We want our own air nailer for framing crews: a hand-held tool that drives one nail per pull and feeds from a strip magazine. Crews hire these and treat them badly, so think wet and dusty sites and people picking the tool up by the magazine. Plan on 4,000 a year. I'd like parts and assembly at 140 euros or less.

It has to take the clipped-head strips everyone stocks: 50 to 90 mm long, shanks up to 3.3 mm, heads about 7 mm, paper-taped at 30 to 34 degrees, at least 80 nails on board. Site air is 5.5 to 7.5 bar, and the tool must survive 8.3. At 5.5 it should still sink a 90 mm nail flush in softwood. The hose end is the usual European quick coupling, so we need a G1/4 port for its plug. Keep it under 4.5 kg empty, and it must go into our hire case, 550 x 430 x 170 mm inside.

Safety first. It may fire only when it's pressed on the timber and the trigger is then pulled. Neither alone may fire it, nor may bumping it on something with the trigger already held. Stood on its nose with a full magazine, its own weight mustn't ready it to fire. Allow for 200 N on the nose from someone leaning on it, and a 100 N squeeze on the trigger. The user needs at least 3 mm of adjustment on how deep nails sink, and must be able to clear a jam on site with ordinary hand tools.

---

## What the nail and the air line settle

Drive force comes from the lowest pressure, strength from the highest. I estimate that a 90 mm nail takes about 650 N on average, or 60 J, and that half the air's work reaches it. Both are to be tested.

- 45 mm bore at 5.5 bar: 0.55 × 1,590 = 875 N. Over a 114 mm stroke that is 100 J, so 50 J at the nail: too little.
- 52 mm bore: 0.55 × 2,124 = 1,170 N, 133 J, about 67 J at the nail. I take this one; it suits a stock 42.3 × 5 O-ring.
- At 8.3 bar the same piston sees 1,760 N. A blank shot leaves some 100 J to be stopped.

A 3.3 mm shank at 32° takes 3.3 / cos 32° = 3.9 mm of magazine, so 80 nails need 311 mm.

## Getting 80 nails past the handle

Those 311 mm run 264 mm back and 165 mm up, straight into the handle's end and the hose coupling. That decides the layout.

| Question | Options | Choice |
|---|---|---|
| Magazine | In the handle's plane: body and handle rise about 50 mm, so the cap reaches some 426 of the case's 430 mm, and mass grows. Swung 15° aside: the rear end stands 115 mm out and the tool is wider than 170 mm. Swung 10°: 77 mm out, 150 mm wide | 10° |
| Admitting air | Through the trigger valve: a 10 mm passage has 79 mm². A valve over the whole cylinder mouth, lifting 5 mm: π × 53 × 5 = 830 mm² | Mouth valve, with the trigger valve as its pilot |
| Piston return | A coil spring would be driven through 114 mm in about 10 ms and break early. Stored air needs only a chamber, ports and a check band | Stored air |
| Firing interlock | Two valves in series would fire on a bump with the trigger held. A lever under one valve stem can demand the right order | Lever |
| Nose | A hinged door opens faster, but adds a latch and a joint beside the channel | One piece, with a removable strap in front |

## Opening the cylinder in one snap

Body and handle are the reservoir. The head valve sits on a rubber seal round the cylinder's mouth. Air from the trigger valve and a 90 N spring (18 N/mm × 5 mm) hold it shut.

Venting the air above it leaves reservoir pressure on the ring between 57 and 62 mm: 0.55 × 467 = 257 N upward. That beats the spring and roughly 47 N of ring friction. The valve rises 5 mm against a rubber seat, which also closes the exhaust.

## Stopping the piston and sending it back

The bumper takes 100 J in about 12 mm, a mean of 8.3 kN. The 24 return ports of 3.5 mm end 5.75 mm above the cylinder's foot. The piston ring's centre stays at 7.5 mm even with the bumper crushed 12 mm, but its 5 mm cord reaches down to 5 mm. Only the squeezed crown, about 1.6 mm wide, touches the bore, so it clears the holes even with the ring shifted 0.5 mm in its groove. Eight check holes under a rubber band also fill the return chamber late in the stroke.

The driver is a 7.5 mm rod with an 8 mm flute. Its crescent end hits the first head on both sides of the shank, while the flute passes the next head. With the tool pressed down it ends 5 to 9 mm beyond the contact tip, which allows for recoil.

## Making the order of actions matter

The lever hinges at the trigger's tail. Its free end lies over the yoke, which the timber pushes up 10 mm, and its middle lies under the valve stem. Yoke or trigger alone at most just touches the stem. Yoke first, then trigger, lifts it nearly 4 mm; 2.7 mm fires. With the trigger pulled first, the lever's end is drawn 1.5 mm clear of the yoke's path, so each nail needs a new pull.

The yoke spring starts at 3.6 N/mm × 15.5 mm = 56 N. The tool with 80 nails weighs about 44 N.

## Pieces, materials and processes at 4,000 a year

| Pieces | Material and process | What it asks of the shape |
|---|---|---|
| Body with handle, cap, end cap | A380, die cast, machined, powder coated | Draft, walls about 4 mm, 0.5 mm stock on seal faces |
| Magazine | 6063-T6, extruded, milled, brushed, anodised | One section with 2 mm walls |
| Cylinder | 6061-T6, turned, drilled, honed, hard anodised | Honing after the ports |
| Piston, collar, cylinder ring, valve seats | 6061-T6, turned | Stock O-ring grooves |
| Head valve, spool, drum | Acetal, turned | Steps and grooves that a lathe tool can reach |
| Driver | 42CrMo4, headed, milled, 50 HRC, ground | Collar that heading can form |
| Nose, contact foot | 42CrMo4, investment cast, hardened | Channel reamed before hardening |
| Trigger, yoke, rail | C45 sheet, cut, hardened; trigger and yoke bent | Stock thicknesses |
| Lever, pusher, latch | DC01 sheet, bent, case hardened | Holes clear of bends |
| Bracket, depth nut, deflector | S355 (deflector DC01), cut; bracket and deflector bent | Holes clear of bends |
| Stem, pins, latch sleeve | Stainless 303 for the stem, low-carbon steel for the rest, turned; trigger pin headed first | Plain steps |
| Wire springs | Spring steel, coiled | Coils 6 to 13 times as wide as the wire |
| Yoke guide | PA6-GF30, moulded | Draft, even walls |
| Bumper, exhaust seat, cylinder seal, band, grip, tip, cushion | Nitrile, moulded | Small undercuts only |
| Gaskets | 0.8 mm fibre sheet, die cut | Even webs |

Crews lift the tool by the magazine, where milled edges would cut their hands. An abrasive brush therefore breaks every edge that hands can reach on magazine and nose by 0.3 to 0.5 mm, before the one is anodised and the other hardened. It stays out of the nail channel and the driver's guide. The model draws these edges sharp.

The cost aim decides against press tools for the sheet pieces. It also keeps the magazine a single extrusion, and rings and fasteners at catalogue sizes. The feed spring, a constant-force strip of 11 N, and the air plug are bought too.

## Building it from both ends

1. Stretch the grip over the handle. Build the trigger valve into the body from below.
2. Fit yoke, spring and foot to the nose, and bolt the nose on.
3. From above, drop in bumper, cylinder, piston with driver, collar and seal.
4. Build the head valve into the cap and bolt the cap down over its gasket.
5. Fit yoke guide, trigger and end cap.
6. Bolt on the finished magazine: two M6 bolts at the nose, one at the handle.

## Check against the brief

| Target | Verdict |
|---|---|
| Nail sizes | Met: 4 mm slot for shanks, 7.8 mm channel for heads, about 2 mm under a 90 mm nail |
| 30 to 34° strips | To be tested at both ends; the magazine lies at 32° |
| 80 nails | Met: 386 mm of pusher travel for 311 |
| 90 mm nail flush at 5.5 bar | To be tested |
| 7.5 bar working, 8.3 bar survived | Cap bolts: 0.83 × 11,000 / 4 = 2.3 kN each, 114 MPa. Castings to be pressure tested |
| G1/4 port | Met; the plug's bore is 7.2 mm |
| Under 4.5 kg | Not shown yet: planned at 3.8 kg, at most about 4.0; the pieces' masses have to be added up |
| Case | Met: 496 × 386 × 150 mm in 550 × 430 × 170 |
| Firing order | Met by geometry; to be proved on tools |
| Own weight on the nose | Met: 56 N against 44, or 49 if the empty tool weighs 4.5 kg |
| 200 N on the nose | Foot strap at its slot: 200 × 20.5 / 12.9 = 320 MPa in hardened steel. Whole path to be tested |
| 100 N on the trigger | To be tested |
| Lifted by the magazine | Bracket about 200 MPa under a 90 N jerk; joints to be tested |
| Depth adjustment | Met: 4 mm for the 3 asked |
| Jams | To be tested with bent nails: one bolt frees the strap and opens the tip, three free the magazine and open the slot behind the channel |
| Wet and dust | To be tested; blackened steel needs oil |
| 140 euros | Not costed; parts and assembly must be priced before release |

Weak spots that stay open:

- At 5.5 bar the piston only just returns. The return chamber holds about 104 cm³ for 242 cm³ swept, so every tool is tested at that pressure. The chamber must also grow, by a cylinder ring seated higher; the air's way in from the handle starts only 3 mm above that ring and must rise with it.
- The spool shifts with about 22 N against some 13 N of ring friction, so its rings must be oiled. Dry, they may stall it: that friction has to be measured, and the rings' squeeze cut if it is too high.
- The cap's lead-in for the valve's large ring is steep, about 33°; that ring goes in greased. The lead-in must be redrawn to 20°, like the neck's.
- The feed spring is a wear part, good for some thousands of loadings; the buyer has yet to be asked whether that will do.

design.py (build123d, millimetres) builds the pieces and their assembly, and ends with product, the parts list, where each made piece names the folder of its shop programs. Its other words: bodies: what moves as one, the first standing still; joins: how the copies of a body hold; joints: a tree, each at 0 in the pose drawn; holds_by: the pair that keeps a setting, or hand, or load; loose: taken away before the rest moves; flexible: thin and springy; stops: copies that meet at the end of a range; followers: pushed along until they touch; springs: their two ends; order: each copy with the way it comes from, and how far; show: about six seconds of the product at work; stands: false if it is held, hung or bolted down; prop: only held or worked on; yearly: how many are made in a year; spec: the ratings, loads, sizes and flows of such a product. Part 1 of 2:

FILE: design.py
"""Pneumatic framing nailer for strips of clipped-head nails, 50 to 90 mm long."""
from functools import cache
from math import atan2, cos, degrees, hypot, radians, sin, tan

from build123d import *


CUT = Mode.SUBTRACT
STOCK = 0.5  # on cast faces that are machined
GASKET = 0.8  # fibre sheet

# Body: heights above the tip, on the driver's axis
BODY_Z, BARREL_Z, HEAD_Z, BODY_TOP = 164, 184, 268, 304
BARREL_R = (48, 51.5)
HEAD_FRONT, HEAD_REAR, HEAD_SIDE, HEAD_CORNERS = -53, 67, 52.5, (-45, 51, 45)
PAD_X, PAD_Y, PAD_Z = -56, 15, (281, 314)
BASE, BASE_R, WALL = 74, 9, 4
RIB_TOP, RIB_PITCH, RIB_H, RIB_DEPTH, RIB_ARC = 251, 15, 11, 1.2, 84
CAP_BOLTS = [(x, y) for x in (-38, 38) for y in (-38, 38)]
NOSE_BOLTS = [(x, y) for x in (-29, 29) for y in (-29, 29)]
FOOT_BORE, SEAT_D, SEAT_Z = 62, 89, 219
PILOT_X, PILOT_D, PASSAGE_Z = 53, 4, 261.5
CAP_THREAD, NOSE_THREAD = (24, 39), 17  # depths between which the cap bolts' holes are tapped, and of the nose bolts' threads
# Handle: its ovals are (x, half height, half width)
HANDLE_Z, HANDLE_END, BULB_R, GRIP_T, GRIP_SLANT = 257, 234, 30, 2, 16
GRIP_FRONT, GRIP_REAR = (77, 21.5, 17), (168, 24, 19)
END_BOLTS = [(24.5 * cos(radians(a)), 24.5 * sin(radians(a))) for a in (0, 120, 240)]
END_SEAT, END_BOSS = 9, 13  # the end cap and its three bolts
INLET_D, INLET_PITCH = 13.16, 1.337  # G1/4 pipe thread, ISO 228
LUG_U, LUG_V, LUG_W, LUG_T, LUG_R = 241, -15, 36, 8.5, 11
# Cap and head valve
CAP_Z, CAP_SEAT, CAP_BAND, CAP_TOP = BODY_TOP + GASKET, 315, 319, 367
VALVE_BORE, NECK_BORE, TUBE_Z, NECK_Z, CEILING, RECESS_Z = 62, 31, 316, 332.5, 354, 358
VALVE_BORE_END, NECK_MOUTH, NECK_LEAD = NECK_Z - 0.5, 33, 20  # the valve's bore ends short of the neck, whose mouth is a cast lead-in to ISO 3601-2
VALVE_SKIRT, VALVE_H, VALVE_LIFT, CROSS_Z = 15, 35, 5, 345
SKIRT_RING, NECK_RING, VALVE_RIM, VALVE_THROAT, SEAT_WASHER = 11, 28, 2, 23, 1.5
DEFLECTOR_Z, DEFLECTOR_T = CAP_TOP + 0.3, 2
# Cylinder, piston and blade
BORE, STROKE, CYLINDER_Z, CYLINDER_TOP, COLLAR_Z = 52, 114, BODY_Z + 5, 310, 296
SEAL_T, SEAL_H = 1.5, 7  # the rubber seal on the cylinder's mouth
PORTS = [(4, 3.5, 24), (39, 2.5, 8)]  # height above the cylinder's foot, diameter and number
FOOT_H = 2  # the land that centres the cylinder in the body, under the return ports
PISTON_Z, PISTON_H, PISTON_RING, BOSS_D, BOSS_TOP, RING_H = 297, 12, 5.5, 16, 336, 12
BUMPER_Z, CUP_FLOOR, CUP_D = 150, 36, 54
WAIST, BAND_H, BAND_T = 58, 10, 1.5  # the cylinder's outside, and the check band on it
BLADE_TIP, BLADE_D, BLADE_GROUND, BLADE_FLAT, BLADE_HEAD, FLUTE_D = 117, 8, 7.5, 0.3, 18, 8
BLADE_L, BLADE_COLLAR, BLADE_NECK = PISTON_Z - BLADE_TIP, 14, 9  # up to the piston; the collar's diameter, and its height with its cone
STUD_D, STUD_PITCH, STUD_L, STUD_BLANK, SOCKET = 10, 1.5, 16, 9, (18.5, 21.5)  # the blade's rolled M10; tapped and drilled depth in the piston
# Trigger and its valve
CHEEK_Z, CHEEK_X, CHEEK_Y, SLOT_X, SLOT_Y, ROOF = 186, 60, 14, 48.5, 8.5, 230
PIN_X, PIVOT_Z, PIVOT_HOLE, GUIDE_PINS, GUIDE_TOP, GUIDE_REAR = 53.5, 224.5, 3.1, (190.5, 198.5), 210.4, 61.3
CHEEK_HOLES = [*[(z, 3) for z in GUIDE_PINS], (PIVOT_Z, PIVOT_HOLE)]
VALVE_X, VALVE_D, VALVE_THREAD, LOWER_H, UPPER_H, GALLERY = 67.5, 19, 22, 13, 15.5, 23
VALVE_TOP_D, VALVE_TAPPED = 17, 9
VALVE_STEPS = [(VALVE_THREAD - 1, VALVE_TAPPED + 1.5), (VALVE_D, GALLERY + 1), (VALVE_TOP_D, LOWER_H + UPPER_H)]  # diameter and depth
SPOOL_Z, SPOOL_BORE, SPOOL_TRAVEL = 8.5, 18, 2
STEM_Z, STEM_SEAT, STEM_TRAVEL, STEM_GUIDE, STEM_VENT = -10.4, 8, 7, 3.1, (4.8, 1.6)
TRIGGER_T, TRIGGER_FLOOR, TRIGGER_SLOPE, TRIGGER_PULL = 1.2, (60, 210.4), 11, 20
HINGE, LEVER_SLOPE, LEVER_L, LEVER_T, LEVER_EYE = (74.5, 218.8), 15.4, 20.3, 1.5, 1.6
FINGER_TOP, LEVER_SWING = 210, 32
# Nose, yoke and foot, in the plane of the magazine
FLANGE_Z, NOSE_TIP, NOSE_REAR, LUG_REAR, SPRING_TOP = 156, 14, 12, 18, 145
STEP_Z, BOWL_D = 153, (38, 60)  # the flange is thicker between its bolts, and a bowl hangs under it
CHANNEL, CHANNEL_TOP, DRIVER_GUIDE, SLOT_Z, PUSHER_STOP = 7.8, 120, 132, (20, 120), 15
HEAD_WAY, HEAD_WAY_D, HEAD_WAY_L, HEAD_WAY_RISE = (32, 32.2), 9, 21, 6  # the nail heads' way into the channel starts under the magazine's ledges and rises
NAIL_L, NAIL_D, NAIL_HEAD, NAIL_T = 90, 3.1, 7, 1.4
NAIL_X = (NAIL_HEAD - CHANNEL) / 2  # the first nail's head stands against the channel's front wall
FLUTE_X = NAIL_X + NAIL_D  # the blade's flute lies round the second nail's head
YOKE_X, YOKE_T, YOKE_TRAVEL, SPRING_Z, CLAMP_Z, DEPTH = -19, 2, 10, 101, 78, 2
# Magazine, for strips collated at 30 to 34 degrees: u along it from its front bolt, w across, v up
MAG_YAW, MAG_ANGLE, MAG_X, MAG_Z = 10, 32, 9, 81
MAG_FRONT, MAG_END, MAG_WALL, MAG_W, WEB_W, SPINE_W = 0.5, 503, 2, 15, 4, 6
MAG_BOTTOM, WEB_TOP, BOX_BOTTOM, BOX_TOP, LEDGE, MAG_TOP = -47.5, -19, -15, 14, 31.5, 41
WINDOWS, WINDOW_L, WINDOW_H, WINDOW_V = [90 + 136.5 * k for k in range(3)], 112, 12, -30
LOADING, LOADING_V = (180, 403), 33.5
FUNNEL_U, FUNNEL_D, FUNNEL_NECK, FUNNEL_V = 181.3, 7.6, 4, 38.9  # a lead-in for the heads under the roof's edge
BRACKET_BOLTS, BRACKET_T = [(218, -1), (285, -1)], 2.5
ANCHOR, LATCH_PIVOT, LATCH_STOP = (18, 2), (490, 0.5), (496.3, 9)
RAIL_BOLT, RAIL_T, ACCESS = 45, 3, 8.5  # the last passes the head of the feed spring's anchor pin
TRACK_W, TRACK, TRACK_START, SAW_D = -8.5, 2.5, 22, 100  # the slit for the pusher's upright
SLEEVE_D, SHOULDER_D = 7, 10
SHEET, DRUM, DRUM_D, FEED, OVERRUN, LATCH_SWING = 2, (58, -3), 14, 386, 0.6, 12  # pusher and latch inside the magazine
HOOD, HOOD_GAP, HOOD_TOP = 1, 0.8, 35.5  # the pusher's hood over the last head
HEEL_V, HEEL_L, HEEL_W, HEEL_BEND = -14.1, 16, 9, 110  # the pusher's heel slides on the box's sloping floor
TAB_U, TAB_V, TAB_L, TAB_RELIEF = 24, (-13.5, 2.5), 6, 3  # the pusher's stop tab, bent out of a window that also passes the anchor pin
CUSHION_W, CUSHION_TOP, CUSHION_HEAD, CRUSH = 2.5, 7, (9.5, 1.5), 3.4  # the pusher's cushion, its stud's head, and how far it can be squeezed
DRUM_PIN, DRUM_THREAD, DRUM_HEAD, DRUM_FLATS = 6, 9, (9, 10.4), 7  # of the drum's pin
DRUM_FLANGE, FEED_W, FEED_WIDTH, FEED_COIL = (20, 2.8), -4.2, 8, 19.3  # the feed spring runs beside the nails' slot
NUT_T, RAIL_L, RAIL_LEAD = 5, 45, 15  # the depth nut; the rail's rear end and its bevel's angle

NOSE = Rot(0, 0, -MAG_YAW)
MAGAZINE = NOSE * Pos(MAG_X, 0, MAG_Z) * Rot(0, -MAG_ANGLE, 0)
TRIGGER = Pos(TRIGGER_FLOOR[0], 0, TRIGGER_FLOOR[1]) * Rot(0, -TRIGGER_SLOPE, 0)
HANDLE = Plane((HANDLE_END, 0, HANDLE_Z), x_dir=(0, 1, 0), z_dir=(1, 0, 0))
NEAR, FAR = Rot(90, 0, 0), Rot(-90, 0, 0)  # turn +z to the near and to the far side


def outline(*corners):
    """A face from (x, y) or (x, y, radius) corners."""
    face = Face(Wire.make_polygon([c[:2] for c in corners]))
    for x, y, radius in (c for c in corners if len(c) > 2):
        face = face.fillet_2d(radius, [face.vertices().sort_by_distance((x, y, 0))[0]])
    return face if face.normal_at().Z > 0 else -face


def turned(*corners):
    """A round solid from the (diameter, height) or (diameter, height, radius) corners of its section."""
    return Solid.revolve(Plane.XZ * outline(*[(d / 2, *rest) for d, *rest in corners]), 360, Axis.Z)


def ring(inner, outer, z0, z1):
    return turned((inner, z0), (outer, z0), (outer, z1), (inner, z1))


def groove(d, z, width):
    """An outside groove down to the diameter d, centred on z."""
    return ring(d, d + 20, z - width / 2, z + width / 2)


def plug(d0, d1, z0, z1):
    return turned((0, z0), (d0, z0), (d1, z1), (0, z1))


def drilled(d, depth, thread=0, thread_depth=0, point=140):
    """A blind hole down from z = 0, with the drill's point and its thread at the major diameter."""
    mouth = [(thread, 0), (thread, -thread_depth), (d, -thread_depth)] if thread else [(d, 0)]
    return turned((0, 0), *mouth, (d, -depth), (0, -depth - d / 2 / tan(radians(point / 2))))


def across(face, y0, y1):
    """A side view, drawn in x and z, given its width from y0 to y1."""
    return Solid.extrude(Plane.XZ.offset(-y0) * face, (0, y1 - y0, 0))


def leaf(on, t, *corners):
    """A flat part of a sheet piece, standing on the plane of its underside."""
    return Solid.extrude(on * outline(*corners), on.z_dir * t)


def flange(on, a, b, angle, t, r):
    """Adds the bend along the edge a-b and gives the plane of the next leaf: x along the edge, y outward."""
    edge = on.location * Pos(*a) * Rot(0, 0, degrees(atan2(b[1] - a[1], b[0] - a[0])))
    length, centre = (Vector(b) - Vector(a)).length, t + r if angle > 0 else -r
    section = Face(Wire.make_polygon([(0, 0, 0), (length, 0, 0), (length, 0, t), (0, 0, t)]))
    add(edge * Solid.revolve(section, abs(angle), Axis((0, 0, centre), (angle, 0, 0))))
    return Plane(edge * Pos(0, 0, centre) * Rot(angle, 0, 0) * Pos(0, 0, -centre))


def along(x, v):
    """The u at which the line v of the magazine crosses the upright x."""
    return (x - MAG_X) / cos(radians(MAG_ANGLE)) + v * tan(radians(MAG_ANGLE))


def height(x, v):
    """The z of that crossing."""
    return MAG_Z + v / cos(radians(MAG_ANGLE)) + (x - MAG_X) * tan(radians(MAG_ANGLE))


def head_plan(z, inset=0):
    """The four bowed sides that the body's head, the gasket and the cap share."""
    front, rear, side = HEAD_CORNERS[0] + inset, HEAD_CORNERS[1] - inset, HEAD_CORNERS[2] - inset
    with BuildSketch() as plan:
        with BuildLine():
            ThreePointArc((front, -side), ((front + rear) / 2, inset - HEAD_SIDE), (rear, -side))
            ThreePointArc((rear, -side), (HEAD_REAR - inset, 0), (rear, side))
            ThreePointArc((rear, side), ((front + rear) / 2, HEAD_SIDE - inset), (front, side))
            ThreePointArc((front, side), (HEAD_FRONT + inset, 0), (front, -side))
        make_face()
        fillet(plan.vertices(), 5)
    return Pos(0, 0, z) * plan.face()


def pad_plan(z, inset=0):
    """The flat pad on the front of head and cap."""
    return Pos(0, 0, z) * outline((PAD_X + inset, 0), (PAD_X + inset + 0.5, -PAD_Y, 1), (-47, -PAD_Y), (-47, PAD_Y), (PAD_X + inset + 0.5, PAD_Y, 1))


def pilot_boss(z):
    """Round the pilot passage, with a rib to the rear wall."""
    return Pos(0, 0, z) * outline((PILOT_X - 4, -4, 3.8), (PILOT_X + 2, -4, 2), (PILOT_X + 5, -2.2, 2), (75, -2.2), (75, 2.2), (PILOT_X + 5, 2.2, 2), (PILOT_X + 2, 4, 2), (PILOT_X - 4, 4, 3.8))


def head(*levels):
    """The head's plan lofted through (z, inset) levels."""
    return Solid.make_loft([head_plan(*level).outer_wire() for level in levels], ruled=True)


def corners(r, z0, z1, taper):
    """The four corners round the cap bolts, reaching r inward from each."""
    blocks = [Pos(x + (20 - r) * x / abs(x), y + (20 - r) * y / abs(y), z0) * outline(*[(a, b, r) for a, b in ((-20, -20), (20, -20), (20, 20), (-20, 20))]) for x, y in CAP_BOLTS]
    return [Solid.extrude_taper(block, (0, 0, z1 - z0), taper) for block in blocks]


def bosses(z0, z1, taper, r=5.5):
    """The cap bolts' bosses: the front pair fills its corners, the rear pair stands on the side walls."""
    plans = [(x, y, -20 if x < 0 else -r, 20 * y / abs(y), -r * y / abs(y)) for x, y in CAP_BOLTS]
    return [Solid.extrude_taper(Pos(x, y, z0) * outline((front, out), (front, inward, r - 0.5), (r, inward, r - 0.5), (r, out)), (0, 0, z1 - z0), taper) for x, y, front, out, inward in plans]


def ovals(*rows, ruled=False):
    """A loft along the handle through (x, half height, half width) or, leaning forward, (..., slant)."""
    planes = [Plane((x, 0, HANDLE_Z), x_dir=(0, 0, 1), z_dir=(1, 0, 0)).rotated((0, -sum(slant), 0)) for x, _, _, *slant in rows]
    return Solid.make_loft([Wire([Edge.make_ellipse(row[1], row[2], plane)]) for row, plane in zip(rows, planes)], ruled)


def under_grip(row, tight=0):
    return row[0], row[1] - GRIP_T - tight, row[2] - GRIP_T - tight


def barrel_r(z):
    return BARREL_R[0] + (BARREL_R[1] - BARREL_R[0]) * (z - BARREL_Z) / (HEAD_Z - BARREL_Z)


def lug():
    """Hangs from the handle's end and takes the magazine's bracket."""
    at = (MAGAZINE * Pos(LUG_U, LUG_W + LUG_T / 2, LUG_V)).position
    with BuildPart() as p:
        with BuildSketch(Plane.XZ):
            with Locations((at.X, at.Z - 7)):
                Circle(LUG_R)
                add(outline((-10.9, -1), (10.9, 1), (6, 41), (-15, 41)))
        extrude(amount=12, both=True, taper=2)
        add(MAGAZINE * across(outline((200, -50), (300, -50), (300, 50), (200, 50)), LUG_W, LUG_W + LUG_T), mode=Mode.INTERSECT)
    return p.part


@cache
def body_outside():
    with BuildPart() as p:
        with BuildSketch(Plane.XZ):
            add(outline((0, BARREL_Z - 3), (36, BARREL_Z - 3), (BARREL_R[0], BARREL_Z, 4), (BARREL_R[1], HEAD_Z + 1), (0, HEAD_Z + 1)))
        revolve(axis=Axis.Z)
        for k in range(4):
            top, low = RIB_TOP - k * RIB_PITCH, RIB_TOP - k * RIB_PITCH - RIB_H
            recess = outline((barrel_r(top) + 1, top + 1), (barrel_r(top) - RIB_DEPTH, top - 1), (barrel_r(low) - RIB_DEPTH, low + 1), (barrel_r(low) + 1, low - 1))
            for side in (90, -90):
                add(Solid.revolve(Rot(0, 0, side - RIB_ARC / 2) * (Plane.XZ * recess), RIB_ARC, Axis.Z), mode=CUT)
        add(head((HEAD_Z - 26, 13), (HEAD_Z, 0), (BODY_TOP + STOCK, 0)))
        add(Solid.make_loft([pad_plan(*level).outer_wire() for level in ((PAD_Z[0] - 4, 5), (PAD_Z[0], 0), (BODY_TOP + STOCK, 0))], ruled=True))
        half, drafted = BASE / 2, BASE / 2 - 1
        add(leaf(Plane.XY.offset(BODY_Z - STOCK), BARREL_Z + 2 - BODY_Z, (half, 0), (drafted, half, BASE_R), (-drafted, half, BASE_R), (-half, 0), (-drafted, -half, BASE_R), (drafted, -half, BASE_R)))
        # Cheeks for the trigger, and the boss of its valve
        with BuildSketch(Plane.XY.offset(CHEEK_Z)):
            SlotCenterPoint((VALVE_X - 20, 0), (VALVE_X, 0), 2 * CHEEK_Y)
        extrude(amount=HANDLE_Z - 6 - CHEEK_Z)
        add(across(outline((CHEEK_X - 0.5, CHEEK_Z - 1), (90, CHEEK_Z - 1), (90, ROOF), (CHEEK_X + 0.7, ROOF, 7)), -20, 20), mode=CUT)
        # Handle: root, grip seat, flare, bulb and lug
        add(ovals((30, 36, 32), (50, 28, 22), (64, 23.5, 17.4, 10), (GRIP_FRONT[0] - 1, *GRIP_FRONT[1:], GRIP_SLANT)))
        add(ovals((GRIP_FRONT[0] - 1, *GRIP_FRONT[1:], GRIP_SLANT), (*under_grip(GRIP_FRONT), GRIP_SLANT), under_grip(GRIP_REAR), (GRIP_REAR[0] + 1, *GRIP_REAR[1:]), ruled=True))
        add(ovals((GRIP_REAR[0] + 1, *GRIP_REAR[1:]), (176, 24.3, 19.5), (183, 27.5, 25), (190, BULB_R, BULB_R)))
        add(ovals((190, BULB_R, BULB_R), (HANDLE_END + STOCK, BULB_R, BULB_R)))
        add(lug())
    return p.part


@cache
def body_cores():
    """The hollows of the body, drawn out upward, rearward and downward."""
    top = BODY_TOP + STOCK
    with BuildPart() as upper:
        add(head((HEAD_Z - 24, WALL + 13), (HEAD_Z, WALL + 1), (top, WALL)))
        add(turned((0, BODY_Z + 10), (65, BODY_Z + 10, 1), (66, BARREL_Z + 1.6, 1.5), (84.5, BARREL_Z + 3.6, 1.5), (86, SEAT_Z), (SEAT_D - 0.9, SEAT_Z), (SEAT_D - 0.52, SEAT_Z + 13), (91.5, SEAT_Z + 17), (94, top), (0, top)))
        inlet = [(ROOF + 4, 55, 10.5), (ROOF + 17, 59.2, 14), (PASSAGE_Z, 59.5, 15.5), (top, 60, 16.5)]
        loft([Pos(0, 0, z) * outline((38, -y), (x, -y, 3), (x, y, 3), (38, y)) for z, x, y in inlet], ruled=True)
        boss = turned((0, ROOF), (25.4, ROOF), (24.8, PASSAGE_Z - 6), (17, PASSAGE_Z), (0, PASSAGE_Z))
        add([*bosses(top, SEAT_Z + 12, -0.8), Solid.extrude_taper(pilot_boss(top), (0, 0, ROOF - top), -0.5), Pos(VALVE_X - 3.5, 0) * boss], mode=CUT)
        with Locations((0, 0, BODY_TOP)), Locations(*CAP_BOLTS):
            add(turned((0, STOCK), (7.5, STOCK), (6.8, -CAP_THREAD[0]), (4.7, -CAP_THREAD[0]), (4, -CAP_THREAD[1] - 4), (0, -CAP_THREAD[1] - 4)))
    with BuildPart() as rear:
        add(ovals((59, 15.5, 11.2), (176, 18.5, 13.8), (192, 25.5, 25.5), (HANDLE_END + STOCK, 26.5, 26.5), ruled=True))
        valve_boss = leaf(Plane.XY.offset(ROOF), 40, (55, -20), (VALVE_X + 4, -20), (VALVE_X + 4, 20), (55, 20)) + Pos(VALVE_X, 0) * plug(25, 25, ROOF, ROOF + 40)
        add(valve_boss & across(outline((55, PASSAGE_Z + 0.4), (82, PASSAGE_Z - 0.5), (82, ROOF), (55, ROOF)), -20, 20), mode=CUT)
        with Locations(HANDLE), Locations(*END_BOLTS):
            add(plug(9.6, 8.8, -62, 1), mode=CUT)
    with BuildPart() as lower:
        add([plug(FOOT_BORE - 0.52, FOOT_BORE - 0.9, BODY_Z - STOCK, BODY_Z + 10), plug(FOOT_BORE + 1.8, FOOT_BORE - 0.6, BODY_Z - STOCK, BODY_Z + 1.5)])
        slot = outline((SLOT_X, -SLOT_Y), (90, -SLOT_Y), (90, SLOT_Y), (SLOT_X, SLOT_Y))
        add(Solid.extrude_taper(Pos(0, 0, ROOF) * slot, (0, 0, BARREL_Z - 4 - ROOF), -1))
        with Locations((VALVE_X, 0, ROOF)):
            (mouth, first), (middle, second), (end, third) = VALVE_STEPS  # the cones between the steps stay as cast, and lead the rings in
            add(turned((0, CHEEK_Z - ROOF), (VALVE_THREAD + 2.6, CHEEK_Z - ROOF), (VALVE_THREAD + 0.8, 0), (mouth - 0.5, 0), (mouth - 0.9, first), (middle - 0.5, first + 3), (middle - 0.9, second),
                       (end - 0.6, second + 2.3), (end - 0.8, third - STOCK), (12, third - STOCK), (11.6, 33), (0, 33)))
        add(Pos(PILOT_X, 0, ROOF) * plug(4, 3, 0, 15))
        with Locations((0, 0, BODY_Z)):
            with Locations(*NOSE_BOLTS):
                add(plug(6.3, 5.3, -STOCK, 18))
            with Locations(*[Rot(0, 0, 90 * k + a) * Pos(37, 0) for k in range(4) for a in (31, 59)]):
                add(plug(4.5, 3.5, -STOCK, 15))
    return upper.part, rear.part, lower.part

def make_body():
    with BuildPart() as p:
        add(body_outside())
        for core in body_cores():
            add(core, mode=CUT)
        split(bisect_by=Plane.XY.offset(BODY_TOP), keep=Keep.BOTTOM)
        split(bisect_by=Plane.XY.offset(BODY_Z))
        add(HANDLE * plug(64, 64, 0, 1), mode=CUT)
        add([plug(SEAT_D, SEAT_D, SEAT_Z, SEAT_Z + 20), plug(FOOT_BORE, FOOT_BORE, BODY_Z, BODY_Z + 11)], mode=CUT)
        with Locations((0, 0, BODY_TOP)), Locations(*CAP_BOLTS):
            add(drilled(5, CAP_THREAD[1] + 4, 6, CAP_THREAD[1]), mode=CUT)
        with Locations(-Plane.XY.offset(BODY_Z)), Locations(*NOSE_BOLTS):
            add(drilled(6.8, NOSE_THREAD + 2, 8, NOSE_THREAD), mode=CUT)
        with Locations(HANDLE), Locations(*END_BOLTS):
            add(drilled(4.2, 15, 5, 12), mode=CUT)
        # Valve bore: stepped, so that no ring touches the thread or the side pocket that opens into the pilot passage
        with Locations((VALVE_X, 0, ROOF)):
            add([plug(d, d, 0, depth) for d, depth in [(VALVE_THREAD, VALVE_TAPPED), *VALVE_STEPS]], mode=CUT)
            add(across(outline((-5.5, GALLERY - 1.25), (0, GALLERY - 1.25), (0, GALLERY + 1.25), (-5.5, GALLERY + 1.25)), -8, 8), mode=CUT)
            add(Pos(-5.5, 0) * plug(16, 16, GALLERY - 1.25, GALLERY + 1.25), mode=CUT)
        add(Pos(PILOT_X, 0, BODY_TOP) * drilled(PILOT_D, BODY_TOP - ROOF - GALLERY + 1.5), mode=CUT)
        for z, d in CHEEK_HOLES:
            with Locations(Pos(PIN_X, 0, z) * NEAR):
                Cylinder(d / 2, 40, mode=CUT)
        with Locations(MAGAZINE * Pos(LUG_U, LUG_W, LUG_V) * NEAR):
            Cylinder(3.3, 30, mode=CUT)
    return p.part


@cache
def cap_outside():
    with BuildPart() as p:
        add(head((CAP_BAND, 1.2), (CAP_TOP, 6.5)))
        fillet(p.edges().group_by(Axis.Z)[-1], 2)
        add(corners(8.5, CAP_BAND, CAP_TOP + 1, -2), mode=CUT)
        add(head((CAP_Z - STOCK, 0), (CAP_BAND, 0.4)))
        add(Solid.extrude_taper(pad_plan(CAP_Z - STOCK), (0, 0, PAD_Z[1] - CAP_Z), 1.5))
        with Locations(*CAP_BOLTS):
            add([plug(6.6, 7.6, CAP_Z - STOCK, CAP_SEAT), plug(12.4, 13, CAP_SEAT, CAP_BAND)], mode=CUT)
        # Exhaust recess round the deflector's spigot, and six exhaust ports
        add(turned((21, RECESS_Z, 1), (58, RECESS_Z, 1.5), (60, CAP_TOP), (20.4, CAP_TOP), (20.4, DEFLECTOR_Z - 2.5)), mode=CUT)
        add(ring(13, 21, DEFLECTOR_Z - 2.5, CAP_TOP), mode=CUT)
        add(plug(13, 12.8, DEFLECTOR_Z - 2.5, DEFLECTOR_Z + DEFLECTOR_T))
        add([*exhaust_ports(), plug(5.4, 6.4, CEILING, CAP_TOP + 3)], mode=CUT)
        with BuildSketch(Plane.XY.offset(CAP_TOP)):  # cores out the rib of the pilot passage
            SlotCenterPoint((46, 0), (53, 0), 5)
        extrude(amount=CROSS_Z + 10 - CAP_TOP, taper=2.5, mode=CUT)
    return p.part


def exhaust_ports():
    return [Rot(0, 0, 60 * k + 30) * Pos(17, 0) * plug(5.7, 6.6, CEILING - 8.5, RECESS_Z) for k in range(6)]


@cache
def cap_core():
    """The reservoir round the valve's tube, the spring pocket and the neck's bore."""
    low, neck = CAP_Z - STOCK, NECK_BORE - 0.6
    with BuildPart() as p:
        add(head((low, WALL + 0.5), (CAP_BAND, WALL + 1), (CAP_TOP - WALL, WALL + 6)))
        fillet(p.edges().group_by(Axis.Z)[-1], 1)
        add([*bosses(low, CAP_SEAT, -2, 6.5), *corners(11.5, CAP_SEAT - WALL, CAP_TOP, -2)], mode=CUT)
        add(Solid.extrude_taper(pilot_boss(low), (0, 0, CAP_TOP - low), -0.7), mode=CUT)
        add(Solid.extrude_taper(Pos(0, 0, CROSS_Z - 6) * outline((30, -4.2), (66, -4.2), (66, 4.2), (30, 4.2)), (0, 0, 30), -1), mode=CUT)
        add(plug(69, 71.5, TUBE_Z - STOCK, CAP_TOP), mode=CUT)
        add(turned((0, TUBE_Z - STOCK), (VALVE_BORE - 0.6, TUBE_Z - STOCK), (58.4, CEILING, 0.8), (45.5, CEILING, 0.8), (44, NECK_Z),
                   (NECK_MOUTH, NECK_Z, 0.5), (neck, NECK_Z + (NECK_MOUTH - neck) / 2 / tan(radians(NECK_LEAD))), (NECK_BORE - 2.2, CEILING), (0, CEILING)))
        add(plug(VALVE_BORE + 2, VALVE_BORE - 1, TUBE_Z - STOCK, TUBE_Z - STOCK + 2.3))  # lead-in for the skirt's ring
        add(exhaust_ports(), mode=CUT)
    return p.part


def make_cap():
    with BuildPart() as p:
        add(cap_outside())
        add(cap_core(), mode=CUT)
        split(bisect_by=Plane.XY.offset(CAP_Z))
        add([plug(70, 70, TUBE_Z - 1, TUBE_Z), plug(VALVE_BORE, VALVE_BORE, TUBE_Z, VALVE_BORE_END), plug(NECK_BORE, NECK_BORE, NECK_Z, CEILING)], mode=CUT)
        add(plug(8, 8, CEILING, CAP_TOP + 5), mode=CUT)
        # Pilot passage: up from the gasket, then across to the spring pocket; a set screw shuts its mouth
        add(Pos(PILOT_X, 0, CAP_Z) * Rot(180, 0, 0) * drilled(PILOT_D, CROSS_Z + 2 - CAP_Z), mode=CUT)
        add(Pos(64, 0, CROSS_Z) * Rot(0, 90, 0) * drilled(4.2, 36, 5, 8.5), mode=CUT)
    return p.part


def make_cap_gasket():
    with BuildPart() as p:
        with BuildSketch():
            add(head_plan(0))
            add(head_plan(0, WALL), mode=CUT)
            for block in bosses(0, 1, 0):
                add(block.faces().sort_by(Axis.Z)[-1].translate((0, 0, -1)))
            add(pilot_boss(0))
            add(head_plan(0), mode=Mode.INTERSECT)
            add(pad_plan(0) - head_plan(0, 1))
            with Locations(*CAP_BOLTS):
                Circle(3.2, mode=CUT)
            with Locations((PILOT_X, 0)):
                Circle(PILOT_D / 2, mode=CUT)
        extrude(amount=GASKET)
    return p.part


def make_deflector():
    """A disc with one louvre that aims the exhaust."""
    with BuildPart() as p:
        with BuildSketch():
            Circle(33)
            Circle(6.7, mode=CUT)
            add(outline((-40, -14), (-15, -14, 0.9), (-15, 14, 0.9), (-40, 14)), mode=CUT)
            add(outline((-17.5, -12), (-14, -12), (-14, 12), (-17.5, 12)))
        extrude(amount=DEFLECTOR_T)
        louvre = flange(Plane.XY, (-17.5, -12), (-17.5, 12), 20, DEFLECTOR_T, 3)
        add(leaf(louvre, DEFLECTOR_T, (0, 0), (24, 0), (24, 14, 3), (0, 14, 3)))
    return p.part


def make_head_valve():
    """Its face shuts the cylinder. Its rim shuts the exhaust close to the neck's diameter, so that the spring can part them under pressure."""
    skirt, neck = VALVE_BORE - 0.3, NECK_BORE - 0.3
    with BuildPart() as p:
        add(turned((BORE + 0.4, 0), (skirt - 1, 0), (skirt, 0.5), (skirt, VALVE_SKIRT), (neck, VALVE_SKIRT), (neck, VALVE_H - 0.2), (neck - 0.4, VALVE_H), (neck - 2 * VALVE_RIM, VALVE_H),
                   (VALVE_THROAT, VALVE_H - 1), (VALVE_THROAT, 9), (45, 7), (BORE + 0.4, 5)))
        add([groove(56.6, SKIRT_RING, 4.2), groove(26.7, NECK_RING, 3.4)], mode=CUT)
    return p.part


def make_exhaust_seat():
    """A rubber disc for the head valve's rim, backed by a washer, with a short buffer that stops the piston. It is pushed on the end of the deflector's bolt."""
    back = CEILING - SEAT_WASHER
    face, tip = CYLINDER_TOP + VALVE_H + VALVE_LIFT - back, BOSS_TOP - back
    with BuildPart() as p:
        add(turned((0, tip), (17, tip), (18.5, face - 1), (20.5, face), (NECK_BORE + 0.8, face), (NECK_BORE + 0.8, 0), (7.2, 0), (7.2, -9), (0, -9)))
    return p.part


def make_collar():
    """Keeps the cylinder down, with play under the cap, and lets the reservoir reach its mouth."""
    top, bore = TUBE_Z - COLLAR_Z, WAIST - 0.1
    with BuildPart() as p:
        add(turned((bore, 0), (69, 0), (69, top - 0.4), (64, top - 0.4), (64, 4), (bore, 4)))
        with Locations(*[Rot(0, 0, 45 * k) * Pos(33, 0, top - 8) * Rot(0, 90, 0) for k in range(8)]):
            Cylinder(5.5, 8, mode=CUT)
    return p.part


CYLINDER_NECK = [(55, -SEAL_H), (55, -4), (56.4, -4), (56.4, -2), (55.6, -SEAL_T)]  # holds the seal


def make_cylinder():
    """Return ports at the foot, below the piston's ring even on a crushed bumper, and check holes under a band above them; the bore is honed after they are drilled."""
    top, collar, seal = CYLINDER_TOP - CYLINDER_Z, COLLAR_Z - CYLINDER_Z, SEAT_Z + RING_H / 2 - CYLINDER_Z
    seat, rim = seal + RING_H / 2 + 0.3, top - SEAL_T
    with BuildPart() as p:
        add(turned((BORE, 0), (FOOT_BORE - 1, 0), (FOOT_BORE - 0.1, 0.8), (FOOT_BORE - 0.1, seat), (65, seat), (65, collar), (WAIST, collar), (WAIST, top - SEAL_H),
                   *[(d, top + z) for d, z in CYLINDER_NECK], (BORE + 1.2, rim), (BORE, rim - 1)))
        add([groove(WAIST, (seat + collar) / 2, collar - seat - 8), groove(57.2, seal, 4), groove(WAIST, PORTS[1][0], BAND_H + 1), ring(WAIST, FOOT_BORE, FOOT_H, 30.5)], mode=CUT)
        for z, d, count in PORTS:
            with Locations(*[Rot(0, 0, 360 / count * k) * Pos(WAIST / 2, 0, z) * Rot(0, 90, 0) for k in range(count)]):
                Cylinder(d / 2, 10, mode=CUT)
    return p.part


def make_cylinder_seal():
    """The head valve's soft seat, stretched over the cylinder's neck."""
    with BuildPart() as p:
        add(turned(*[(d - 0.8, z) for d, z in CYLINDER_NECK], (BORE + 1, -SEAL_T), (BORE + 1, 0), (57, 0), (59, -SEAL_T), (59, -SEAL_H)))
    return p.part


def make_check_band():
    """Stretched over the check holes: drive air lifts it, return air shuts it."""
    with BuildPart() as p:
        add(ring(WAIST - 1, WAIST - 1 + 2 * BAND_T, 0, BAND_H))
    return p.part


def make_cylinder_ring():
    """Parts the reservoir from the return chamber."""
    with BuildPart() as p:
        add(turned((FOOT_BORE, 0), (SEAT_D - 0.15, 0), (SEAT_D - 0.15, RING_H), (FOOT_BORE + 1.2, RING_H), (FOOT_BORE, RING_H - 1.5)))
        add(groove(84, RING_H / 2, 4), mode=CUT)
    return p.part


def make_piston():
    """Its boss takes the blade's thread and meets the buffer in the cap."""
    top, (tapped, deep) = BOSS_TOP - PISTON_Z, SOCKET
    with BuildPart() as p:
        add(turned((0, 0), (BORE - 1.2, 0), (BORE - 0.2, 0.5), (BORE - 0.2, PISTON_H - 0.5), (BORE - 1.2, PISTON_H), (BOSS_D + 4, PISTON_H), (BOSS_D, PISTON_H + 2), (BOSS_D, top - 0.5), (BOSS_D - 1, top), (0, top)))
        add([groove(43.2, PISTON_RING, 6), Rot(180, 0, 0) * drilled(STUD_D - STUD_PITCH, deep, STUD_D, tapped)], mode=CUT)
    return p.part


def blade_profile(shank, stud):
    """Diameters and heights of the shank, the collar that is screwed tight against the piston, and the stud."""
    neck, end = BLADE_L - BLADE_NECK, BLADE_L + STUD_L
    return [(0, 0), (shank, 0), (shank, neck), (BLADE_D, neck), (BLADE_COLLAR, BLADE_L - 3), (BLADE_COLLAR, BLADE_L), (STUD_BLANK, BLADE_L), (STUD_BLANK, BLADE_L + STUD_PITCH), (stud, BLADE_L + STUD_PITCH), (stud, end), (0, end)]


def make_blade():
    """Lies along x from its tip. Its square end is a crescent: it strikes the first head on both sides of the shank, and its flute passes the second head and the pusher."""
    end = BLADE_L - BLADE_HEAD
    with BuildPart() as p:
        add(Rot(0, 90, 0) * turned(*blade_profile(BLADE_GROUND, STUD_D)))
        add(across(outline((0, BLADE_FLAT), (end, BLADE_FLAT, 2), (end, 5), (0, 5)), -5, 5), mode=CUT)
        with BuildSketch(Plane.XY.offset(FLUTE_X)):
            add(outline((-1, 0), (end - 1, 0), (end - 1, FLUTE_D / 2, FLUTE_D / 2 - 0.01), (-1, FLUTE_D / 2)))
        revolve(axis=Axis((0, 0, FLUTE_X), (1, 0, 0)), mode=CUT)
    return p.part


def crescent(play, horns):
    """The blade's section with play all round, its horns cut off at x = horns."""
    with BuildSketch() as s:
        Circle(BLADE_GROUND / 2 + play)
        with Locations((FLUTE_X, 0)):
            Circle(FLUTE_D / 2 - play, mode=CUT)
        split(bisect_by=Plane.YZ.offset(horns), keep=Keep.BOTTOM)
    return s.face()


def make_bumper():
    """Stops a blank shot alone: it takes 100 J in 12 mm and then fills the cup, while the blade's collar has 27. Its rim lies under the cylinder's foot."""
    top, rim = PISTON_Z - STROKE - BUMPER_Z, CYLINDER_Z - BUMPER_Z - 0.5
    with BuildPart() as p:
        add(turned((16, 0, 1), (CUP_FLOOR, 0), (45, 4), (47, rim - 4), (CUP_D + 0.6, rim - 2), (CUP_D + 0.6, rim), (45.5, rim + 0.3), (37, top, 2), (22, top, 1), (22, 12, 3)))
    return p.part


@cache
def nose_outside():
    with BuildPart() as p:
        with BuildSketch(Plane.XY.offset(FLANGE_Z)):
            RectangleRounded(BASE, BASE, BASE_R, rotation=MAG_YAW)
        extrude(amount=BODY_Z + STOCK - FLANGE_Z)
        add(plug(FOOT_BORE + 1, FOOT_BORE + 1, BODY_Z, CYLINDER_Z + STOCK))
        side = BASE / 2 * tan(radians(MAG_YAW))
        with BuildSketch(Plane.XY.offset(STEP_Z)):
            add(Rot(0, 0, MAG_YAW) * outline(*[tuple(Vector(BASE / 2, y).rotate(Axis.Z, 90 * k))[:2] for k in range(4) for y in (-side, side)]))
        extrude(amount=FLANGE_Z - STEP_Z)
        add(turned((0, NOSE_TIP), (13, NOSE_TIP), (15, NOSE_TIP + 2), (15, 41), (16, 42), (16, 141), (22, SPRING_TOP), (BOWL_D[0], SPRING_TOP), (BOWL_D[1], STEP_Z), (0, STEP_Z)))
        add(across(outline((0, 42), (NOSE_REAR, 42, 3), (NOSE_REAR, 132, 6), (22, 146), (22, FLANGE_Z), (0, FLANGE_Z)), -6.5, 6.5))
        add(across(outline((-25, SPRING_TOP, 1.5), (0, SPRING_TOP), (0, FLANGE_Z), (-25, FLANGE_Z)), -7, 7))
        # Tongue inside the magazine's mouth; it backs the pusher's cushion, and its square corner limits the squeeze
        low, high, half = BOX_BOTTOM + 3, BOX_TOP - MAG_WALL - 0.3, MAG_W - MAG_WALL - 0.2
        tongue = outline((along(1, low), low, 1), (along(LUG_REAR, low), low, 1), (PUSHER_STOP, 7), (PUSHER_STOP, high), (along(1, high), high, 1))
        add(NOSE.inverse() * MAGAZINE * across(tongue, -half, half))
    return p.part


@cache
def nose_cores():
    """The bumper's cup with a funnel to the blade's guide, and the slot for the shanks, which widens toward the magazine."""
    top, (low, high), slot = CYLINDER_Z + STOCK, SLOT_Z, WEB_W - MAG_WALL
    with BuildPart() as upper:
        add(turned((0, DRIVER_GUIDE - 5), (3, DRIVER_GUIDE - 5), (8.6, DRIVER_GUIDE), (11, BUMPER_Z), (CUP_FLOOR, BUMPER_Z), (CUP_D - 1.2, BUMPER_Z + 7.5), (CUP_D + 0.2, top), (0, top)))
    return upper.part, leaf(Plane.XY.offset(low), high - low, (3, -slot - 0.1), (25, -slot - 0.7), (25, slot + 0.7), (3, slot + 0.1))


def driver_guide():
    """Broached in line with the reamed channel."""
    play = (CHANNEL - BLADE_GROUND) / 2
    return crescent(play, BLADE_FLAT + play)


NOSE_MOUTH = Pos(0, 0, NOSE_TIP) * Rot(180, 0, 0)
NAIL_ENTRY = NOSE.inverse() * MAGAZINE * Pos(HEAD_WAY[0], 0, HEAD_WAY[1]) * Rot(0, 90 + HEAD_WAY_RISE, 0)


def make_nose():
    """The nail channel is drilled and reamed from the solid, in a jig that holds the finished spigot."""
    with BuildPart() as p:
        add(nose_outside())
        for hollow in (*nose_cores(), NOSE_MOUTH * drilled(CHANNEL, CHANNEL_TOP - NOSE_TIP, point=118), NAIL_ENTRY * drilled(HEAD_WAY_D, HEAD_WAY_L, point=118)):
            add(hollow, mode=CUT)
        extrude(Pos(0, 0, CHANNEL_TOP - 1) * driver_guide(), DRIVER_GUIDE - CHANNEL_TOP + 1, (0, 0, 1), mode=CUT)
        split(bisect_by=Plane.XY.offset(CYLINDER_Z), keep=Keep.BOTTOM)
        add([ring(FOOT_BORE - 0.2, 110, BODY_Z, CYLINDER_Z), groove(59.1, BODY_Z + 2.5, 2.4)], mode=CUT)
        with Locations(Pos(0, 0, FLANGE_Z) * Rot(0, 0, MAG_YAW)), Locations(*NOSE_BOLTS):
            Cylinder(4.25, 20, mode=CUT)
        with Locations(Pos(MAG_X, 0, MAG_Z) * NEAR):
            Cylinder(3, 30, mode=CUT)
    return p.part


def lower_seat_blank():
    floor = SPOOL_Z - SPOOL_TRAVEL - 0.6
    return turned((STEM_GUIDE, 0), (VALVE_THREAD - 1.4, 0), (VALVE_THREAD, 0.7), (VALVE_THREAD, 6.3), (18.4, 8.1), (18.4, LOWER_H), (11.6, LOWER_H), (11, LOWER_H - 0.8), (11, floor), (6.7, floor),
                  (5.1, floor - 0.8), (5.1, 1.5), (STEM_GUIDE, 1.5))


def make_lower_seat():
    """Screws into the body, M22 x 1; the four vents also take a pin spanner. Its hole guides the stem, and a slot across the hole vents."""
    with BuildPart() as p:
        add(lower_seat_blank())
        Box(*STEM_VENT, 4, mode=CUT)
        with PolarLocations(7.3, 4, 45):
            Cylinder(0.9, 30, mode=CUT)
    return p.part


def make_upper_seat():
    """Supply above, pilot ports in the gallery, exhaust under the skirt."""
    gallery, wide, narrow = GALLERY - LOWER_H, VALVE_D - 0.15, VALVE_TOP_D - 0.15
    with BuildPart() as p:
        add(turned((16.6, 0), (wide, 0), (wide, gallery), (narrow, gallery), (narrow, UPPER_H - 0.3), (narrow - 0.6, UPPER_H), (9.9, UPPER_H), (8.5, UPPER_H - 0.7), (8.5, gallery + 2), (10, gallery + 1.2), (10, 5.2), (11.4, 4.5), (16.6, 4.5)))
        add([groove(VALVE_D - 2.5, gallery - 3.5, 2), groove(15.5, gallery, 3), groove(VALVE_TOP_D - 2.5, gallery + 3.5, 2)], mode=CUT)
        with Locations(*[Rot(0, 0, 90 * k) * Pos(6, 0, gallery) * Rot(0, 90, 0) for k in range(4)]):
            Cylinder(1, 8, mode=CUT)
    return p.part


SPOOL_RINGS = {"Spool ring": (8.5, 2), "Exhaust ring": (7.5, 10.5), "Supply ring": (6, 20.7)}  # groove diameter and height
STEM_RINGS = (3.2, 6.2)


def make_spool():
    """Up, it joins supply and pilot; down, pilot and exhaust. Its foot is the widest seal, so air under it lifts it."""
    with BuildPart() as p:
        add(turned((6.9, 0), (10.8, 0), (10.8, 6.5), (12.4, 6.5), (12.4, 9), (9.8, 9), (9.8, 10.5), (9.2, 10.5), (9.2, 12.2), (6.6, 12.2), (6.6, 18.9), (7.6, 18.9), (7.6, 20.7), (8.2, 20.7), (8.2, 22.7),
                   (2, 22.7), (2, SPOOL_BORE), (4.3, SPOOL_BORE), (4.3, 8.5), (5.1, 8), (5.1, 0.9)))
        add([groove(d, z, 2) for d, z in SPOOL_RINGS.values()], mode=CUT)
    return p.part


def make_stem():
    """Down, it feeds the room under the spool, wherever the spool stands. Lifted 2.7, its upper ring shuts that feed and its lower ring vents the room."""
    top = SPOOL_Z + SPOOL_BORE - STEM_TRAVEL
    with BuildPart() as p:
        add(turned((0, STEM_Z), (2, STEM_Z), (3, STEM_Z + 0.5), (3, 1.5), (4.6, 1.5), (4.6, STEM_RINGS[1]), (4.1, STEM_RINGS[1]), (4.1, STEM_SEAT), (2.8, STEM_SEAT), (2.8, top), (0, top)))
        add([groove(2.6, z, 2) for z in STEM_RINGS], mode=CUT)
    return p.part

def make_trigger():
    t, r, half, length = TRIGGER_T, 1.8, 5, 21
    with BuildPart() as p:
        add(leaf(Plane.XY, t, (0, -half), (length + 1.5, -half), (length + 1.5, half), (0, half)))
        tail = flange(Plane.XY, (length + 1.5, half), (length + 1.5, -half), -60, t, 7)
        add(leaf(tail, t, (0, 0), (2 * half, 0), (2 * half, 5, 3), (0, 5, 3)))
        side = flange(Plane.XY, (0, half), (length, half), 90, t, r)
        add(leaf(side, t, (0, 0), (length, 0), (length + 1, 3.1, 1.5), (-1.3, 16.7), (-7.5, 16.7, 3), (-7.5, 8.7, 3)))
        mirror(about=Plane.XZ)
        with Locations(TRIGGER.inverse() * Pos(PIN_X, 0, PIVOT_Z) * NEAR):
            Cylinder(PIVOT_HOLE / 2, 20, mode=CUT)
        with Locations(TRIGGER.inverse() * Pos(HINGE[0], 0, HINGE[1]) * NEAR):
            Cylinder(1.5, 20, mode=CUT)
    return p.part


def make_lever():
    """Yoke and trigger together lift the stem 4; a trigger pulled first draws the end 1.5 clear of the yoke."""
    eye, half, tip = LEVER_EYE, 6.4, 4.7
    with BuildPart() as p:
        under = Plane.XY.offset(-eye - LEVER_T)
        add(leaf(under, LEVER_T, (-LEVER_L, -tip, 1), (0, -half), (0, half), (-LEVER_L, tip, 1)))
        flange(under, (0, half), (0, -half), 270, LEVER_T, eye)
    return p.part


CLIP_PLAY = 0.5  # for the cheeks' scatter and coat
PIVOT_PIN = [(0, -31), (2.4, -31), (3, -30.6), (3, 0), (5, 0), (5, 0.7), (4, 1.2), (0, 1.2)]


def make_trigger_pin():
    with BuildPart() as p:
        add(turned(*PIVOT_PIN))
        add(groove(2.3, -2 * CHEEK_Y - CLIP_PLAY - 0.3, 0.65), mode=CUT)  # for an E-clip DIN 6799 2.3
    return p.part


def guide_slots():
    """One for the yoke's finger, one that evens the walls."""
    return [Solid.extrude_taper(Pos(0, 0, GUIDE_TOP) * outline((45, y0), (58.3, y0), (58.3, y1), (45, y1)), (0, 0, CHEEK_Z - GUIDE_TOP), -0.5) for y0, y1 in ((1.1, 3.7), (-4.7, -2.5))]


def guide_block():
    plan = outline((SLOT_X - 0.6, -9.1, 1), (GUIDE_REAR, -9.1, 1), (GUIDE_REAR, 9.1, 1), (SLOT_X - 0.6, 9.1, 1))
    return Solid.extrude_taper(Pos(0, 0, CHEEK_Z) * plan, (0, 0, GUIDE_TOP - CHEEK_Z), 1)


def make_guide():
    """Fills the slot between the cheeks, guides the yoke and is the trigger's rest."""
    with BuildPart() as p:
        add(guide_block())
        add(guide_slots(), mode=CUT)
        with Locations(*[Pos(PIN_X, 0, z) * NEAR for z in GUIDE_PINS]):
            Cylinder(1.5, 30, mode=CUT)
    return p.part


def make_yoke():
    """A channel in front of the nose; its far wing rises to a finger under the lever."""
    t, r, half, low, top = YOKE_T, 3, 5.5, 66, SPRING_Z - 4
    tall, prong, reach = top - low, SPRING_TOP - YOKE_TRAVEL, 53.5
    with BuildPart() as p:
        front = Plane.YZ.offset(YOKE_X)
        add(leaf(front, t, (-half, low), (half, low), (half, SPRING_Z), (3, SPRING_Z), (3, prong, 1), (-3, prong, 1), (-3, SPRING_Z), (-half, SPRING_Z)))
        near = flange(front, (-half, low), (-half, top), 90, t, r)
        add(leaf(near, t, (0, 0), (tall, 0), (tall + 8, 11.5, 1.5), (tall - 1, 11.5, 1.5), (tall - 6, 4.5, 2), (0, 4.5, 1.5)))
        far = flange(front, (half, top), (half, low), 90, t, r)
        add(leaf(far, t, (0, 0), (tall, 0), (tall, 4.5, 1.5), (4, 4.5, 3), (-29, reach), (-42, reach), (-42, reach - 3), (-12, 4, 3)))
        arm = flange(far, (-42, reach), (-29, reach), -MAG_YAW, t, r)
        finger = NOSE.inverse() * Pos(PIN_X, 0, FINGER_TOP)
        tip, mid, _ = arm.to_local_coords(finger.position)
        add(leaf(arm, t, (0, 0), (13, 0), (4, mid + 4.5, 6), (tip, mid + 4.5, 0.3), (tip, mid - 4.5, 0.5), (-8, mid - 4.5, 4), (0, 3)))
        with BuildSketch(arm):
            upper, lower = (tip + FINGER_TOP - z for z in (GUIDE_PINS[1] - 0.1, GUIDE_PINS[0] - YOKE_TRAVEL - 0.5))
            SlotCenterPoint(((upper + lower) / 2, mid), (lower, mid), 3.2)
        extrude(amount=t, mode=CUT)
        with BuildSketch(front):
            with Locations((0, CLAMP_Z)):
                Circle(2.6)
        extrude(amount=t, mode=CUT)
    return p.part


def make_depth_nut():
    """A tapped plate that can't turn in the yoke's channel, where no spanner reaches."""
    with BuildPart() as p:
        with BuildSketch():
            RectangleRounded(18, 10.6, 1)
            Circle(2.5, mode=CUT)
        extrude(amount=NUT_T)
    return p.part


STRAP = [(-10.8, 15), (-11.5, 40), (YOKE_X - 3, 58), (YOKE_X - 3, CLAMP_Z + 10)]  # the foot's front line
FOOT_TOP, FOOT_ID = 24, 15.6


def claws():
    """The notches between the foot's six claws."""
    return [Rot(0, 0, 60 * k) * across(outline((-3, 1), (3, 1), (0, 5)), -12, 12) for k in range(3)]


def make_foot():
    """Its strap is the striker cover: it lies before the one-piece nose, and comes off after one bolt."""
    with BuildPart() as p:
        add(plug(20, 20, 2, FOOT_TOP))
        add(groove(18.6, 8.5, 3), mode=CUT)
        add(across(outline(STRAP[0], *[(*c, 8) for c in STRAP[1:3]], (*STRAP[3], 1), (YOKE_X, CLAMP_Z + 10), (YOKE_X, 59, 5), (-8.5, 41, 8), (-8.5, FOOT_TOP), (-6, FOOT_TOP), (-6, 13)), -7, 7))
        add([plug(FOOT_ID, FOOT_ID, 2, FOOT_TOP), *claws()], mode=CUT)
        add(across(outline((0, 14), (12, 14), (12, FOOT_TOP), (0, FOOT_TOP)), -2.5, 2.5), mode=CUT)  # passes the points of long nails
        with BuildSketch(Plane.YZ.offset(YOKE_X)):
            SlotCenterPoint((0, CLAMP_Z), (0, CLAMP_Z + DEPTH - 0.2), 5.4)
        extrude(amount=-3, mode=CUT)
    return p.part


def tip_core():
    return turned((0, 0), (16.5, 0), (16.5, 2), (19.8, 2), (19.8, 7.1), (18.6, 7.6), (18.6, 9.4), (19.8, 9.9), (19.8, 12.5), (0, 12.5))


def make_tip():
    with BuildPart() as p:
        add(turned((0, 0), (27, 0), (28.5, 1), (28.5, 3), (27, 3.5), (26.5, 11.5), (25, 12.5), (0, 12.5)))
        add([groove(25, z, 1) for z in (4.5, 7.3, 10.1)], mode=CUT)
        add(across(outline((11, 0), (15.5, 0, 1), (15.5, 7, 1), (11, 7)), -6, 6))
        add([Rot(0, 0, 90 * k) * Pos(14, 0) * plug(3, 3, 0, 3) for k in (1, 2, 3)])  # marks to aim by
        add(tip_core(), mode=CUT)
    return p.part


def magazine_section():
    """A thin web for the shanks, a box for the pusher, and a spine in which the heads hang."""
    slot, inner = WEB_W - MAG_WALL, MAG_W - MAG_WALL
    outer = [(WEB_W, MAG_BOTTOM, 1.5), (WEB_W, WEB_TOP, 1), (MAG_W, BOX_BOTTOM, 2.5), (MAG_W, BOX_TOP, 1.5), (WEB_W, BOX_TOP, 0.5), (WEB_W, LEDGE - 3.5, 1), (SPINE_W, LEDGE - 1.5, 1), (SPINE_W, MAG_TOP, 1)]
    void = [(slot, MAG_BOTTOM + MAG_WALL, 0.5), (slot, WEB_TOP + 1.4, 1), (inner, BOX_BOTTOM + 1.4, 0.5), (inner, BOX_TOP - MAG_WALL, 0.5), (slot, BOX_TOP - MAG_WALL, 1), (slot, LEDGE, 0.5), (SPINE_W - MAG_WALL, LEDGE, 0.5), (SPINE_W - MAG_WALL, MAG_TOP - MAG_WALL, 0.4)]
    outer, void = (outline(*half, *[(-w, v, r) for w, v, r in half[::-1]]) for half in (outer, void))
    return Face(outer.outer_wire(), [void.outer_wire()])


MAG_CUTS = [  # loading notch, front corner and rear corner of the web
    [(LOADING[0] - 6, MAG_TOP + 9), (LOADING[0] + 3, LOADING_V, 6), (LOADING[1] - 1, LOADING_V, 6), (LOADING[1] + 4, MAG_TOP + 9)],
    [(-54, -10.5), (-6, -40.5, 6), (-6, MAG_BOTTOM - 9), (-54, MAG_BOTTOM - 9)],
    [(452, MAG_BOTTOM - 9), (453, -42, 6), (495, WEB_TOP - 0.5, 6), (MAG_END + 9, WEB_TOP - 0.5), (MAG_END + 9, MAG_BOTTOM - 9)]]
MAG_HOLES = [((0, 0), 6.6), (LATCH_PIVOT, 4.2), (LATCH_STOP, 3.2), *[(at, 5.5) for at in BRACKET_BOLTS]]
NEAR_HOLES = [(ANCHOR, 4.2), *[(at, 11) for at in BRACKET_BOLTS]]
MOUTH, SAW_V = 16.6, BOX_TOP - MAG_WALL - 0.5 + SAW_D / 2


def make_magazine():
    def ahead_of(x):
        return outline((-90, -60), (along(x, -60), -60), (along(x, 60), 60), (-90, 60))

    with BuildPart() as p:
        add(Solid.extrude(Plane.YZ.offset(-60) * magazine_section(), (MAG_END + 60, 0, 0)))
        add([across(ahead_of(MAG_FRONT), -20, 20), across(ahead_of(NOSE_REAR), -MOUTH / 2, MOUTH / 2)], mode=CUT)
        with BuildSketch(Plane.XZ):
            add([outline(*cut) for cut in MAG_CUTS])
            with Locations(*[(u, WINDOW_V) for u in WINDOWS]):
                SlotOverall(WINDOW_L, WINDOW_H)
            for at, d in MAG_HOLES:
                with Locations(at):
                    Circle(d / 2)
        extrude(amount=20, both=True, mode=CUT)
        with BuildSketch(Plane.XZ.offset(MAG_W)):
            for at, d in NEAR_HOLES:
                with Locations(at):
                    Circle(d / 2)
        extrude(amount=-MAG_WALL, mode=CUT)
        with BuildSketch(Plane.XZ.offset(-TRACK_W)):  # the pusher's track, as the saw leaves it
            SlotCenterPoint((MAG_END, SAW_V), (TRACK_START + 7, SAW_V), SAW_D)
        extrude(amount=TRACK / 2, both=True, mode=CUT)
        with Locations(Pos(ANCHOR[0], MAG_W, ANCHOR[1]) * NEAR):
            Cylinder(ACCESS / 2, 2 * MAG_WALL, mode=CUT)
        add(Pos(FUNNEL_U, 0) * plug(FUNNEL_D, FUNNEL_NECK, FUNNEL_V, FUNNEL_V + (FUNNEL_D - FUNNEL_NECK) / 2), mode=CUT)
        with Locations((RAIL_BOLT, 0, MAG_TOP)):
            Cylinder(1.6, 2 * MAG_WALL, mode=CUT)
    return p.part


def rail_blank():
    return leaf(Plane.XY, RAIL_T, (-17, -3.6, 1), (RAIL_L, -3.6, 2), (RAIL_L, 3.6, 2), (-17, 3.6, 1))
